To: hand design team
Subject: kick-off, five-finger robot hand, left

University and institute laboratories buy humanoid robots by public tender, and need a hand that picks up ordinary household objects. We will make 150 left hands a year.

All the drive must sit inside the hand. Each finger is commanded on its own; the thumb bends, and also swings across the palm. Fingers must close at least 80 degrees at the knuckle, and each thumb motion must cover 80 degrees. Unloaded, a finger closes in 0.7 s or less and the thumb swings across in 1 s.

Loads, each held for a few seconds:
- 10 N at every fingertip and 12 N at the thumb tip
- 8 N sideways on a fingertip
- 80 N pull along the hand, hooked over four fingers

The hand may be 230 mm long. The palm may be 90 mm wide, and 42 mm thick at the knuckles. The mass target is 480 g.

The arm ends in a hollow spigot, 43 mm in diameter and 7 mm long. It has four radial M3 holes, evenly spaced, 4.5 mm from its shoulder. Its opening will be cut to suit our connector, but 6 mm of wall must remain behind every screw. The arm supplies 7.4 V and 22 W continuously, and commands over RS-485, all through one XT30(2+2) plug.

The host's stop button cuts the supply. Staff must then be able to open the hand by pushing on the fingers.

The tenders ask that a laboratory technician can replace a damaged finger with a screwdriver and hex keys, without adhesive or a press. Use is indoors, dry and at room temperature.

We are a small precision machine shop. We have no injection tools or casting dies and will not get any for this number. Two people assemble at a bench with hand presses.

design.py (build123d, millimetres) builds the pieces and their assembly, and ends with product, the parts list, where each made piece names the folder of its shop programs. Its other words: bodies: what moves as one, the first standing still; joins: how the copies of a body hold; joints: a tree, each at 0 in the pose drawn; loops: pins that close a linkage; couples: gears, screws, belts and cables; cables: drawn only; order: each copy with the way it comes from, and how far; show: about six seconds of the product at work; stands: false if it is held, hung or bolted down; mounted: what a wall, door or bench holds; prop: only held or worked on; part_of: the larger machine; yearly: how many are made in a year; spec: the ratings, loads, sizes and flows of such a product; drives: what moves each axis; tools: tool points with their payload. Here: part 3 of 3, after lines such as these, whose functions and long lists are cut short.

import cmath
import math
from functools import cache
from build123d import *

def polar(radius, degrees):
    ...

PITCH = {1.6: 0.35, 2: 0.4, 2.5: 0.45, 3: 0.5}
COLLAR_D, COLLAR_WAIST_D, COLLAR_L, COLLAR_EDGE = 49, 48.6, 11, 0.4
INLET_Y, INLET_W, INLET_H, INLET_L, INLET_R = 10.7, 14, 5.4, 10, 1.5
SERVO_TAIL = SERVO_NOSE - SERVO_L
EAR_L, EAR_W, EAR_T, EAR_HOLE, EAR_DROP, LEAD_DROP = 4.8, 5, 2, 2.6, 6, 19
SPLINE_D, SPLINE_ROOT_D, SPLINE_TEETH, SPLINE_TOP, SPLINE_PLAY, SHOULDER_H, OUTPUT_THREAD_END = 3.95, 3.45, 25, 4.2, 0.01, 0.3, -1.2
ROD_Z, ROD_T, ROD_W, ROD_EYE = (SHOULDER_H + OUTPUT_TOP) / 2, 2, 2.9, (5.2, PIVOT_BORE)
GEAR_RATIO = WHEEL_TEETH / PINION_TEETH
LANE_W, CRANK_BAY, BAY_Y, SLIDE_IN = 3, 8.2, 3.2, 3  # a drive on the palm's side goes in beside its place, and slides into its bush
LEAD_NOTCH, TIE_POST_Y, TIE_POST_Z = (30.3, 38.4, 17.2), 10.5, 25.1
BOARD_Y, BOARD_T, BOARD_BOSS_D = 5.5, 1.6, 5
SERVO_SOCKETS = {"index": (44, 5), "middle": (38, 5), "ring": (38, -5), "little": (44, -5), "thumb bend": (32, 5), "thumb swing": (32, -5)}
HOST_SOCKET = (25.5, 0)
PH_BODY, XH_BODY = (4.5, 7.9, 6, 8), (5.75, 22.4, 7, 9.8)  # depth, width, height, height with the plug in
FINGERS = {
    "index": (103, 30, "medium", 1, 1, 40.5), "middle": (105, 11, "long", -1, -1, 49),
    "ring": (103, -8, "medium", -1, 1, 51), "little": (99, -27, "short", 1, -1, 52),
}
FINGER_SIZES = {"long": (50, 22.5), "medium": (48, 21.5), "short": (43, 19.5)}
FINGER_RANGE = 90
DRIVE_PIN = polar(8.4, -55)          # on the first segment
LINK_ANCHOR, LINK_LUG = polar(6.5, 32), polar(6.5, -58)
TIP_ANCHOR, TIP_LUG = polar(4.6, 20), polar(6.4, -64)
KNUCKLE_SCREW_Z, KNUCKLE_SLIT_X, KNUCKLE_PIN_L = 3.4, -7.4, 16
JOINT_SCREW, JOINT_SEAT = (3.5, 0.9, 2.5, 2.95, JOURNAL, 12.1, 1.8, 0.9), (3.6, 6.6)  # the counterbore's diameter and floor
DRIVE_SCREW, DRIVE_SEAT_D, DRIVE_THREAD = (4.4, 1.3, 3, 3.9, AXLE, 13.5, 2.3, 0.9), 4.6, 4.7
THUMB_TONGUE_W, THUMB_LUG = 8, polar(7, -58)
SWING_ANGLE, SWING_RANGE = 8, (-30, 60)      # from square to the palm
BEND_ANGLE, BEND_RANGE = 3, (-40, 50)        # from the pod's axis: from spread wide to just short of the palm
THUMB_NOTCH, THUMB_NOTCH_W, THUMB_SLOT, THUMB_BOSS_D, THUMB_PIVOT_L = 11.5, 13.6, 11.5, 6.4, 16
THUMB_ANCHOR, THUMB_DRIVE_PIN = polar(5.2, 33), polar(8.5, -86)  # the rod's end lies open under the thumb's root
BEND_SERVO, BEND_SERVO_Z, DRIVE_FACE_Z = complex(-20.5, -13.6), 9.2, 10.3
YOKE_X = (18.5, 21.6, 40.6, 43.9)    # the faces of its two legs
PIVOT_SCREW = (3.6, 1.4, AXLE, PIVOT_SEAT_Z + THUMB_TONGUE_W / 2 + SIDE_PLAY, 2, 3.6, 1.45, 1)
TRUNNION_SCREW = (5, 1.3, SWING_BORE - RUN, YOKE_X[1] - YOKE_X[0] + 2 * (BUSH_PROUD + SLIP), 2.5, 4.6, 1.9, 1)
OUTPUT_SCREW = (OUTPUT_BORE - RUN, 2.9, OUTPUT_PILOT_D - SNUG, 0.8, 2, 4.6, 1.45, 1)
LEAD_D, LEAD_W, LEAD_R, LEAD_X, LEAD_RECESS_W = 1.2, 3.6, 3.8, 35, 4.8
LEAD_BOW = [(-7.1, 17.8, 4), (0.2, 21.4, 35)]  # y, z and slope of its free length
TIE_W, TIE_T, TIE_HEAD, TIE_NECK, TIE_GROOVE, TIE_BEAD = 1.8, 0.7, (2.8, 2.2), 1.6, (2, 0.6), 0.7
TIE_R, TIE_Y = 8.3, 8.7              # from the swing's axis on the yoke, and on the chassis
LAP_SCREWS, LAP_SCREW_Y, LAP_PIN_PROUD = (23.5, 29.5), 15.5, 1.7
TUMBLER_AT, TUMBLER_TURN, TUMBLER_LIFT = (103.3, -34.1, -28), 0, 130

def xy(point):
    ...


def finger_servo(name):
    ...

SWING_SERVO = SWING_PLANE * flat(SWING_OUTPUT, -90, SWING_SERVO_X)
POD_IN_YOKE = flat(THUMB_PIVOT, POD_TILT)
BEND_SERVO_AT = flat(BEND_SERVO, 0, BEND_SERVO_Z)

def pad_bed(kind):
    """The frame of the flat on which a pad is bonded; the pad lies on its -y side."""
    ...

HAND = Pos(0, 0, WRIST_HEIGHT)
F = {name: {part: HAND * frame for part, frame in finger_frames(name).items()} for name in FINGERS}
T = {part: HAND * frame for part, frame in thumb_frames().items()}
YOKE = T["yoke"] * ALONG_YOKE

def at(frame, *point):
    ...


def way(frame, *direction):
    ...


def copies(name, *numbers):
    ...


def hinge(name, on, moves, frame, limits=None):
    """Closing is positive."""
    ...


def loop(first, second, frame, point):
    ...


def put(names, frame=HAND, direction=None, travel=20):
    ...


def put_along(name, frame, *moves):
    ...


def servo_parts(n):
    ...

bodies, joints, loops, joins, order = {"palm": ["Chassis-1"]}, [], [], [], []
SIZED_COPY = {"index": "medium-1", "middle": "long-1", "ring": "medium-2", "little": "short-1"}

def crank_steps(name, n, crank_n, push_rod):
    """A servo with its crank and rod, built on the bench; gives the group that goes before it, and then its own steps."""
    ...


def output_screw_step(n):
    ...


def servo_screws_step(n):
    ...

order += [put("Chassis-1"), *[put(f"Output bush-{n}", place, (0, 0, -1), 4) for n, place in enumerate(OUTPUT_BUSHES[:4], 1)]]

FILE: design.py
for n, (name, (_, _, size, layer, side, angle)) in enumerate(FINGERS.items(), 1):
    f, first_l = F[name], FINGER_SIZES[size][0]
    first_c, middle_c, link_c, tip_link_c = (f"{part} {SIZED_COPY[name]}" for part in ("First segment", "Middle segment", "Link", "Tip link"))
    tip_c, pad_c = (f"Fingertip-{n}", f"Finger pad-{n}") if name != "little" else ("Little fingertip-1", "Little finger pad-1")
    knuckle_pin, drive_pin, anchor_c, side_c, knuckle_c, bracket_c = (f"{part}-{n}" for part in ("Knuckle pin", "Drive pin", "Anchor pin", "Segment screw", "Knuckle bush", "Knuckle bracket"))
    joint_c, tip_anchor, end_c = copies("Joint screw", n, n + 4, n + 8)
    (middle_bush, tip_bush), (middle_pin, tip_pin) = copies("Joint bush", n, n + 4), copies("Link pin", n, n + 4)
    bodies[f"{name} first"] = [first_c, knuckle_pin, drive_pin, joint_c, tip_anchor, side_c]
    bodies[f"{name} middle"] = [middle_c, middle_bush, middle_pin, end_c]
    bodies[f"{name} tip"] = [tip_c, pad_c, tip_pin, tip_bush]
    bodies[f"{name} link"], bodies[f"{name} tip link"] = [link_c], [tip_link_c]
    for host, *pressed in ((bracket_c, knuckle_c, anchor_c), (first_c, knuckle_pin), ("Chassis-1", f"Output bush-{n}"), (middle_c, middle_bush, middle_pin), (tip_c, tip_bush, tip_pin)):
        joins += [[part, host, "press"] for part in pressed]
    joins.append([pad_c, tip_c, "glue"])
    joints += [
        # The commanded range; in a fist the little finger's pad lands on the palm 2 degrees before its end
        hinge(name, "palm", f"{name} first", f["first"], [-angle, FINGER_RANGE - angle]),
        hinge(f"{name} middle joint", f"{name} first", f"{name} middle", f["middle"]),
        hinge(f"{name} end joint", f"{name} middle", f"{name} tip", f["tip"]),
        hinge(f"{name} link", "palm", f"{name} link", f["link"]),
        hinge(f"{name} tip link", f"{name} first", f"{name} tip link", f["tip link"]),
        hinge(f"{name} crank", "palm", f"{name} crank", f["crank"]),
        hinge(f"{name} rod", f"{name} crank", f"{name} rod", f["rod"]),
    ]
    loops += [
        loop(f"{name} link", f"{name} middle", f["middle"], LINK_LUG),
        loop(f"{name} tip link", f"{name} tip", f["tip"], TIP_LUG),
        loop(f"{name} rod", f"{name} first", f["first"], DRIVE_PIN),
    ]
    down = (0, 0, -1)
    forked, on_bench = crank_steps(name, n, n, f"Push rod long-{n}")
    if layer > 0:
        order += [forked, {"group": f"{name} drive", "steps": on_bench}, put(f"@{name} drive", HAND, (0, 1, 0), 30), output_screw_step(n)]
    else:
        order += [forked, {"group": f"{name} drive", "steps": [*on_bench, output_screw_step(n)]}, put_along(f"@{name} drive", HAND, (0, 0, -side * (SLIDE_IN - 0.2)), (0, -30, 0))]
    order += [
        servo_screws_step(n),
        {"group": f"{name} tip", "steps": [
            put(tip_c), put(tip_bush, HAND, down), put(pad_c, f["tip"] * pad_bed("finger"), (0, -1, 0)), put(tip_link_c, f["tip link"], (-1, 0, 0)), put(tip_pin, HAND, down)]},
        {"group": f"{name} middle", "steps": [put(middle_c), put(f"@{name} tip", f["middle"], (0.3, -1, 0)), put([middle_bush, end_c], HAND, down)]},
        {"group": f"{name} knuckle", "steps": [put(bracket_c), put(knuckle_c, HAND, down), put(link_c, f["link"], (1, 0, 0)), put(anchor_c, HAND, down)]},
        {"group": f"{name} finger", "steps": [
            put(f"@{name} knuckle"), put_along(first_c, f["link"], (5, -0.8, 0), (first_l + 8, 0, 0)), put(knuckle_pin, HAND, down),
            put(f"@{name} middle", f["first"], (1, -0.4, 0)), put([middle_pin, joint_c, tip_anchor, side_c], HAND, down)]},
        put(f"@{name} finger", HAND, (1, 0.3, 0), 40), put(copies("Knuckle screw", 2 * n - 1, 2 * n), HAND, (0, 1, 0)), put(drive_pin, HAND, down),
    ]

bend_case, _, _, bend_bush, bend_screws = servo_parts(6)
swing_case, swing_output, pinion_screw, pinion_bush, _ = servo_parts(5)
root_bush, wheel_bush, lap_pin, thumb_tip_pin, wheel_pin, thumb_screws = "Knuckle bush-5", "Output bush-7", "Link pin-9", "Link pin-10", "Link pin-11", copies("Thumb screw", 1, 2, 3)
thumb_crank, thumb_drive = crank_steps("thumb", 6, 5, "Push rod thumb-1")
bodies["thumb pinion"] = ["Swing pinion-1", swing_output, pinion_screw]
bodies["thumb pod"] = [
    "Thumb cradle-1", "Swing yoke-1", "Swing bush-1", "Swing wheel-1", wheel_pin, "Bearing pin-1", lap_pin, "Cable tie-1", *copies("Cradle screw", 1, 2),
    root_bush, "Anchor pin-5", bend_case, bend_bush, *bend_screws, "Pod cover-1", "Pod underside-1", *copies("Pod screw", 1, 2)]
bodies["thumb first"] = ["Thumb lower half-1", "Thumb upper half-1", *thumb_screws, "Thumb pin-1", "Trunnion screw-2", "Pivot screw-1"]
bodies["thumb tip"], bodies["thumb link"] = ["Thumb tip-1", "Thumb pad-1", thumb_tip_pin, "Thumb bush-1"], ["Thumb link-1"]
bodies["tumbler"] = ["Tumbler-1"]
joints += [
    hinge("thumb swing", "palm", "thumb pod", YOKE * Pos(0, 0, YOKE_X[2]), [limit - SWING_ANGLE for limit in SWING_RANGE]),
    hinge("thumb pinion", "palm", "thumb pinion", T["pinion"]),
    hinge("thumb bend", "thumb pod", "thumb first", T["first"], [limit - BEND_ANGLE for limit in BEND_RANGE]),
    hinge("thumb end joint", "thumb first", "thumb tip", T["tip"]),
    hinge("thumb link", "thumb pod", "thumb link", T["link"]),
    hinge("thumb crank", "thumb pod", "thumb crank", T["crank"]),
    hinge("thumb rod", "thumb crank", "thumb rod", T["rod"]),
    {"name": "tumbler", "type": "slide", "on": "palm", "moves": "tumbler", "at": at(HAND, *TUMBLER_AT), "axis": [0, 0, 1], "range": [0, TUMBLER_LIFT], "loose": True},
]
loops += [
    loop("thumb link", "thumb tip", T["tip"], THUMB_LUG),
    loop("thumb rod", "thumb first", T["first"] * Pos(0, 0, BEND_SERVO_Z + ROD_Z), THUMB_DRIVE_PIN),
]

joins += [
    ["Wrist pin-1", "Chassis-1", "press"], ["Wrist socket-1", "Wrist collar-1", "glue"], ["Cable tie-1", "Swing yoke-1", "tie"], ["Cable tie-2", "Chassis-1", "tie"],
    *[[part, "Swing yoke-1", "press"] for part in ("Swing bush-1", "Bearing pin-1", wheel_pin, lap_pin)], ["Bearing pin-1", "Swing wheel-1", "press"],
    *[[part, "Bearing block-1", "press"] for part in (wheel_bush, pinion_bush)], [bend_bush, "Pod underside-1", "press"],
    *[[part, "Thumb cradle-1", "press"] for part in (root_bush, "Anchor pin-5")],
    *[[part, "Thumb tip-1", "press"] for part in (thumb_tip_pin, "Thumb bush-1")], ["Thumb pad-1", "Thumb tip-1", "glue"], ["Lamp lens-1", "Back cover-1", "glue"],
    *[[socket_c, "Control board-1", "solder"] for socket_c in (*copies("Servo socket", *range(1, 7)), "Host socket-1")],
    *[[f"Servo plug-{n}", f"Servo socket-{n}", "press"] for n in range(1, 7)], ["Host plug-1", "Host socket-1", "press"],
]
pod, top, under, back, wrist, ahead = T["pod"], (0, 0, -1), (0, 0, 1), (0, 1, 0), (-1, 0, 0), (1, 0, 0)
order += [
    {"group": "bearing", "steps": [put("Bearing block-1"), put([wheel_bush, pinion_bush], HAND, wrist)]},
    {"group": "swing servo", "steps": [put([swing_case, swing_output]), put("Swing pinion-1", HAND, ahead), output_screw_step(5)]},
    {"group": "yoke", "steps": [
        put("Swing yoke-1"), put("Swing bush-1", HAND, wrist), put(lap_pin, pod, under), put(wheel_pin, HAND, ahead), put("Swing wheel-1", HAND, ahead), put("Bearing pin-1", HAND, ahead),
        put("@swing servo", HAND, (0, 0, -1), 40), put("@bearing", HAND, ahead)]},
    put("@yoke", HAND, (0, -1, 0), 30), put("Trunnion screw-1", HAND, wrist), servo_screws_step(5), put(copies("Block screw", 1, 2), HAND, (0, -1, 0)),
    {"group": "board", "steps": [put("Control board-1"), put([*copies("Servo socket", *range(1, 7)), "Host socket-1"], HAND, back)]},
    put("@board", HAND, back), put(copies("Board screw", 1, 2, 3, 4), HAND, back), put(copies("Servo plug", *range(1, 6)), HAND, back),
    put_along("Palm shell-1", HAND, (-15.5, -5, 0), (-1, -4, 0), (-10, -5.5, 0), (-75, 0, 0)),
    put("Wrist pin-1", HAND, wrist),
    {"group": "wrist", "steps": [put("Wrist collar-1"), put("Wrist socket-1", HAND, (1, 0, 0))]},
    put("@wrist", HAND, wrist), put(copies("Wrist screw", 1, 2, 3, 4), HAND, wrist), put("Host plug-1", HAND, back),
    thumb_crank, {"group": "thumb drive", "steps": [*thumb_drive, output_screw_step(6)]},
    {"group": "thumb tip", "steps": [
        put("Thumb tip-1"), put("Thumb bush-1", pod, top), put("Thumb pad-1", T["tip"] * pad_bed("thumb"), (0, -1, 0)), put("Thumb link-1", T["link"], (-1, 0, 0)), put(thumb_tip_pin, pod, top)]},
    {"group": "thumb", "steps": [
        put("Thumb cradle-1"), put(root_bush, pod, top), put("@thumb tip", T["link"], (1, 0, 0)), put(["Anchor pin-5", "Thumb pin-1"], pod, under),
        put("Thumb lower half-1", pod, under), put("Thumb upper half-1", pod, top), put([*thumb_screws, "Pivot screw-1"], pod, top),
        put("@thumb drive", pod, (0, -1, 0)), servo_screws_step(6), put("Trunnion screw-2", pod, under)]},
    put_along("@thumb", T["yoke"], (0, 0, LAP_PIN_PROUD + 0.1), (0, 60, 0)), put(copies("Cradle screw", 1, 2), pod, under),
    put("Servo plug-6", HAND, back), {"put": copies("Cable tie", 1, 2), "in_place": "tied"},
    {"group": "underside", "steps": [put("Pod underside-1"), put(bend_bush, pod, top)]},
    put("Pod cover-1", pod, top, 40), put("@underside", pod, under, 30), put(copies("Pod screw", 1, 2), pod, under),
    {"group": "back", "steps": [put("Back cover-1"), put("Lamp lens-1", HAND, back)]},
    put("@back", HAND, back, 40), put(copies("Side screw", 1, 3), HAND, (0, 0, -1)), put(copies("Side screw", 2, 4), HAND, (0, 0, 1)),
    put("Tumbler-1", HAND, (0, 0, 1), 90),
]


def laid(body, frame, *corners):
    """Points and directions along straight runs, with a bend of LEAD_R at each corner."""
    corners = [Vector(corner) for corner in corners]
    ways = [(end - start).normalized() for start, end in zip(corners, corners[1:])]
    stations = [(corners[0], ways[0])]
    for corner, before, after in zip(corners[1:], ways, ways[1:]):
        reach = LEAD_R * math.tan(math.radians(before.get_angle(after)) / 2)
        bend = Edge.make_tangent_arc(corner - before * reach, before, corner + after * reach)
        stations += [(bend @ (k / 3), bend % (k / 3)) for k in range(4)]
    return [[body, at(frame, *point), way(frame, *direction)] for point, direction in stations + [(corners[-1], ways[-1])]]


def lead(*runs):
    return {"d": LEAD_D, "finish": "black rubber", "through": [station for run in runs for station in run]}


def to_plug(socket_at, body):
    """The last corner of a lead, and its end in the plug."""
    (x, z), top = socket_at, BOARD_Y + BOARD_T + body[3]
    return (x, top + LEAD_R + 0.3, z), (x, top, z)


def lead_root(servo, run):
    """Where a lead leaves its servo, and its first corner."""
    return [(servo * Pos(SERVO_TAIL - gone, 0, -LEAD_DROP)).position for gone in (0, run)]


def servo_lead(name, run, *corners):
    servo = finger_servo(name) if name in FINGERS else SWING_SERVO
    return lead(laid("palm", HAND, *lead_root(servo, run), *corners, *to_plug(SERVO_SOCKETS[name], PH_BODY)))


# Electrics
#   7.4 V from the arm, 3 A in steady use and 8.5 A with all six servos stalled: wrist socket (15 A), a flat lead of three 22 AWG cores a pole and two for the bus,
#   host plug (three 3 A pins a pole), 10 A fuse, reverse-polarity MOSFET, shunt, surge diode.
#   Servo rail, 7.4 V: six sockets of 2 A; a servo stalls at 1.4 A, and its driver holds it to 1 A. The controller reads the shunt, and eases the servos' torque limits when the sum stays over 3 A.
#   Logic rail, 3.3 V, 100 mA from the regulator: microcontroller, RS-485 transceiver with a TVS array at the host socket, status lamp under the lens.
#   Each servo holds its motor driver, encoder and temperature sensor; one three-core lead (supply, ground, half-duplex bus) reaches it.
#   There are no brakes. The host's stop button cuts the 7.4 V, and the grip then relaxes; the limits are taught by moving the unpowered fingers.
LEAD_Y, LEAD_Z = to_plug(HOST_SOCKET, PH_BODY)[0][1], TIE_POST_Z - LEAD_D / 2
cables = [
    lead(laid("palm", HAND, (COLLAR_L, INLET_Y + 0.5, 0), (15.2, INLET_Y + 0.5, 0), (16.6, 21, 0), *to_plug(HOST_SOCKET, XH_BODY))),
    servo_lead("index", 4.6, (53, LEAD_Y, 7.5)),
    servo_lead("middle", 4.5, (54, 9, 31.5), (38, LEAD_Y, 13)),
    servo_lead("ring", 4.9, (50, 9, -28.5), (38, LEAD_Y, -13)),
    servo_lead("little", 3.9, (51.7, LEAD_Y, -5.2)),
    servo_lead("thumb swing", 6.5, (33, -6.6, -26.5), (33, 10, -26), (32, LEAD_Y, -13)),
    # 25 mm lie free between the two ties; the swing bends them to a radius of 5.4 at the least
    lead(
        laid("thumb pod", T["yoke"], *lead_root(POD_IN_YOKE * BEND_SERVO_AT, 5), (LEAD_X, 17.2, 0), (LEAD_X, TIE_R - TIE_W / 2, 0)),
        [["palm", at(HAND, LEAD_X, y, z), [0, *(round(v, 3) for v in xy(polar(1, slope)))]] for y, z, slope in LEAD_BOW],
        laid("palm", HAND, (LEAD_X, TIE_Y - TIE_W / 2, LEAD_Z), (LEAD_X, 14, LEAD_Z), (32, LEAD_Y, 13), *to_plug(SERVO_SOCKETS["thumb bend"], PH_BODY))),
]


def made(folder, material, finish, **more):
    return {"folder": folder, "material": material, "finish": finish, **more}


def grasp(*angles):
    """Joint values for the four knuckle angles, the thumb's swing and its bend."""
    *knuckles, swing, bend = angles
    return {**{name: angle - FINGERS[name][5] for name, angle in zip(FINGERS, knuckles)}, "thumb swing": swing - SWING_ANGLE, "thumb bend": bend - BEND_ANGLE}


def threaded(size, start, end):
    return [{"male": True, "d": size, "pitch": PITCH[size], "from": [0, 0, start], "to": [0, 0, end]}]


def shoulder_thread(head_d, head_h, journal, shank, thread, thread_l, relief_d, relief_l):
    return threaded(thread, -shank - relief_l, -shank - thread_l)


def axle_thread(head_d, head_h, thread, thread_end, journal, length, relief_d, relief_l):
    return threaded(thread, -relief_l, -thread_end)


def tapped(size, start, end):
    return {"male": False, "d": size, "pitch": PITCH[size], "from": list(start), "to": list(end)}


ALLOY, STRONG_ALLOY, BRONZE, HARD_STAINLESS = "aluminium 6061-T6", "aluminium 7075-T6", "phosphor bronze", "stainless spring steel 301"
TOUGH_STEEL, PIN_STEEL, BLACK_STEEL = "alloy steel 42CrMo4", "stainless steel 420", "blackened steel"
BRIGHT, BLACK, NYLON_BLACK, PAD_GREY = "aluminium", "#1c1d1f anodised aluminium", "#1c1d1f plastic", "#77787a rubber"
SERVO = "serial bus servo 7.4 V 1.4 A, 12 mm coreless motor, 570:1 steel gearbox, 1.2 N m, output on two ball bearings for 250 N radial, 12-bit magnetic encoder"
# Its driver limits it to 1.2 N m, at 1 A; it holds 0.57 N m without end, at 0.47 A and 1.2 W
SERVO_PEAK, SERVO_RATED, SERVO_SPEED = 1.2, 0.57, 237
# The ratio of a crank and rod changes along the stroke: the drives give torque at its least and speed at its mean
RATIOS = {**{name: {1: (1.24, 1.4), -1: (1.21, 1.37)}[row[3]] for name, row in FINGERS.items()}, "thumb swing": (GEAR_RATIO, GEAR_RATIO), "thumb bend": (1.22, 1.4)}
EFFICIENCY = {**dict.fromkeys(RATIOS, 0.92), "thumb swing": 0.93}
TIP_NEWTONS, THUMB_NEWTONS, SIDE_NEWTONS, PULL_NEWTONS = 10, 12, 8, 80
PAD_MIDDLE, THUMB_PAD_MIDDLE, HOOK_POINT = (14, -7.1, 0), (15, -10.4, 0), (8, -6.4, 2)

product = {
    "name": "Five-finger robot hand, left",
    "yearly": 150,
    "part_of": "humanoid robot's arm",
    "stands": False,
    "mounted": ["Wrist collar-1"],
    "pieces": {
        "Chassis": made("chassis", ALLOY, BLACK),
        "Wrist collar": made("wrist_collar", ALLOY, BRIGHT),
        "Back cover": made("back_cover", "PA12", NYLON_BLACK),
        "Palm shell": made("palm_shell", "PA12", NYLON_BLACK),
        "Lamp lens": made("lamp_lens", "acrylic", "#d8281e plastic"),  # translucent
        "Control board": made("control_board", "FR4", "green plastic"),
        **{name: made(name.lower().replace(" ", "_"), TOUGH_STEEL, BLACK_STEEL) for name in ("Crank", "Swing pinion", "Swing wheel")},
        **{f"{kind} pin": made(f"{kind.lower()}_pin", PIN_STEEL, "stainless steel") for kind in ("Crank", "Link", "Anchor", "Bearing")},
        "Joint screw": made("joint_screw", PIN_STEEL, "stainless steel", threads=axle_thread(*JOINT_SCREW)),
        "Drive pin": made("drive_pin", PIN_STEEL, "stainless steel", threads=axle_thread(*DRIVE_SCREW)),
        "Output screw": made("output_screw", PIN_STEEL, "stainless steel", threads=shoulder_thread(*OUTPUT_SCREW)),
        **{f"Push rod {size}": made(f"push_rod_{size}", BRONZE, "#2b2724 blackened bronze") for size in ("long", "thumb")},
        **{f"{kind} bush": made(f"{kind.lower()}_bush", BRONZE, "bronze") for kind in ("Knuckle", "Joint", "Thumb", "Swing", "Output")},
        "Knuckle bracket": made("knuckle_bracket", STRONG_ALLOY, BLACK),
        **{f"First segment {size}": made(f"first_segment_{size}", STRONG_ALLOY, BRIGHT) for size in FINGER_SIZES},
        **{f"Middle segment {size}": made(f"middle_segment_{size}", STRONG_ALLOY, BLACK) for size in FINGER_SIZES},
        **{f"Link {size}": made(f"link_{size}", HARD_STAINLESS, BLACK_STEEL) for size in FINGER_SIZES},
        **{f"Tip link {size}": made(f"tip_link_{size}", HARD_STAINLESS, BLACK_STEEL) for size in FINGER_SIZES},
        "Fingertip": made("fingertip", "PA12", NYLON_BLACK),
        "Little fingertip": made("little_fingertip", "PA12", NYLON_BLACK),
        "Thumb tip": made("thumb_tip", "PA12", NYLON_BLACK),
        "Finger pad": made("finger_pad", "rubber NBR", PAD_GREY),
        "Little finger pad": made("little_finger_pad", "rubber NBR", PAD_GREY),
        "Thumb pad": made("thumb_pad", "rubber NBR", PAD_GREY),
        "Swing yoke": made("swing_yoke", STRONG_ALLOY, BLACK),
        "Bearing block": made("bearing_block", ALLOY, BLACK),
        "Thumb cradle": made("thumb_cradle", STRONG_ALLOY, BLACK),
        "Pod cover": made("pod_cover", ALLOY, BRIGHT),
        "Pod underside": made("pod_underside", ALLOY, BRIGHT),
        "Thumb upper half": made("thumb_upper_half", STRONG_ALLOY, BLACK),
        "Thumb lower half": made("thumb_lower_half", STRONG_ALLOY, BLACK),
        "Thumb link": made("thumb_link", HARD_STAINLESS, BLACK_STEEL),
        "Pivot screw": made("pivot_screw", PIN_STEEL, "stainless steel", threads=shoulder_thread(*PIVOT_SCREW)),
        "Trunnion screw": made("trunnion_screw", PIN_STEEL, "stainless steel", threads=shoulder_thread(*TRUNNION_SCREW)),
        "Servo case": {"bought": SERVO, "finish": BLACK, "material": "aluminium", "grams": 24},
        "Servo output": {"bought": SERVO, "finish": "steel", "material": "steel", "grams": 0.6, "threads": [tapped(2, (0, 0, SPLINE_TOP), (0, 0, OUTPUT_THREAD_END))]},
        "Wrist socket": {"bought": "XT30(2+2) keyed socket with leads, two power pins of 15 A and two bus pins", "finish": "black plastic", "material": "PA6", "grams": 3},
        "Servo socket": {"bought": "JST B3B-PH-K socket, 3 pins, 2 A", "finish": "white plastic", "material": "PA6", "grams": 0.2},
        "Servo plug": {"bought": "JST PHR-3 keyed plug, 2 A", "finish": "white plastic", "material": "PA6", "grams": 0.2},
        "Host socket": {"bought": "JST B8B-XH-A socket, 8 pins of 3 A, 9 A a pole", "finish": "white plastic", "material": "PA6", "grams": 1},
        "Host plug": {"bought": "JST XHP-8 keyed plug, 8 pins of 3 A, 9 A a pole", "finish": "white plastic", "material": "PA6", "grams": 0.8},
        "Thumb screw": {"bought": "ISO7045 M1.6x8", "finish": "stainless steel"},
        "Segment screw": {"bought": "ISO7045 M1.6x3", "finish": "stainless steel"},
        "Wrist screw": {"bought": "ISO10642 M3x8"},
        "Side screw": {"bought": "ISO4762 M1.6x6", "finish": "stainless steel"},
        **{name: {"bought": f"ISO4762 M2x{length}"} for name, length in [("Board screw", 5), ("Servo screw", 6), ("Knuckle screw", 8), ("Block screw", 8), ("Cradle screw", 8), ("Pod screw", 16)]},
        "Wrist pin": {"bought": "ISO2338 3x8"},
        **{name: {"bought": f"hardened and ground dowel pin ISO 8734, 2.5 m6 x {length}, 60 HRC", "finish": "steel", "material": "bearing steel 100Cr6", "grams": round(0.038 * length, 2)}
           for name, length in [("Knuckle pin", KNUCKLE_PIN_L), ("Thumb pin", THUMB_PIVOT_L)]},
        "Cable tie": {"bought": "cable tie 1.8 x 71", "finish": "black plastic", "material": "PA6", "grams": 0.1},
        "Tumbler": {"bought": "fluted glass tumbler", "finish": "#41448a clear glass", "material": "glass", "grams": 55, "prop": True},
    },
    "bodies": bodies,
    "joins": joins,
    "joints": joints,
    "loops": loops,
    "couples": [{"follows": "thumb pinion", "drive": "thumb swing", "ratio": -GEAR_RATIO, "between": ["Swing pinion-1", "Swing wheel-1"]}],
    "drives": [
        {"joint": name, "by": servo_parts(n)[:2], "speed": round(SERVO_SPEED / mean),
         "rated": round(SERVO_RATED * least * EFFICIENCY[name], 2), "peak": round(SERVO_PEAK * least * EFFICIENCY[name], 2)}
        for n, (name, (least, mean)) in enumerate(RATIOS.items(), 1)],
    "tools": [
        *[{"on": bodies[f"{name} tip"][1], "at": at(F[name]["tip"], *PAD_MIDDLE), "payload_kg": TIP_NEWTONS / 10} for name in FINGERS],
        {"on": "Thumb pad-1", "at": at(T["tip"], *THUMB_PAD_MIDDLE), "payload_kg": THUMB_NEWTONS / 10}],
    "cables": cables,
    "order": order,
    "show": [
        {"move": {"tumbler": TUMBLER_LIFT}, "seconds": 0.6},
        {"move": grasp(0, 0, 0, 0, SWING_RANGE[1], BEND_RANGE[0]), "seconds": 0.9},
        {"move": grasp(85, 85, 85, 80, SWING_RANGE[1], BEND_RANGE[0]), "seconds": 0.9},
        {"move": grasp(0, 0, 0, 0, SWING_RANGE[1], BEND_RANGE[0]), "seconds": 0.8},
        {"move": grasp(0, 0, 0, 0, SWING_RANGE[0], 45), "seconds": 0.9},
        {"move": grasp(0, 0, 0, 0, SWING_ANGLE, BEND_RANGE[0]), "seconds": 0.6},
        {"move": {"tumbler": 0}, "seconds": 0.6},
        {"move": grasp(*(row[5] for row in FINGERS.values()), SWING_ANGLE, BEND_ANGLE), "seconds": 0.9},
    ],
    "spec": {
        "grams": 480, "volts": 7.4, "watts": 22,
        "loads": [
            *[{"on": bodies[f"{name} tip"][1], "newtons": TIP_NEWTONS, "way": way(F[name]["tip"], 0, 1, 0), "at": at(F[name]["tip"], *PAD_MIDDLE)} for name in FINGERS],
            {"on": "Thumb pad-1", "newtons": THUMB_NEWTONS, "way": way(T["tip"], 0, 1, 0), "at": at(T["tip"], *THUMB_PAD_MIDDLE)},
            {"on": "Fingertip-2", "newtons": SIDE_NEWTONS, "way": [0, 0, -1], "at": at(F["middle"]["tip"], PAD_MIDDLE[0], 3, 6)},
            *[{"on": bodies[f"{name} middle"][0], "newtons": PULL_NEWTONS / len(FINGERS), "way": [1, 0, 0], "at": at(f["middle"], *HOOK_POINT)} for name, f in F.items()]],
    },
}
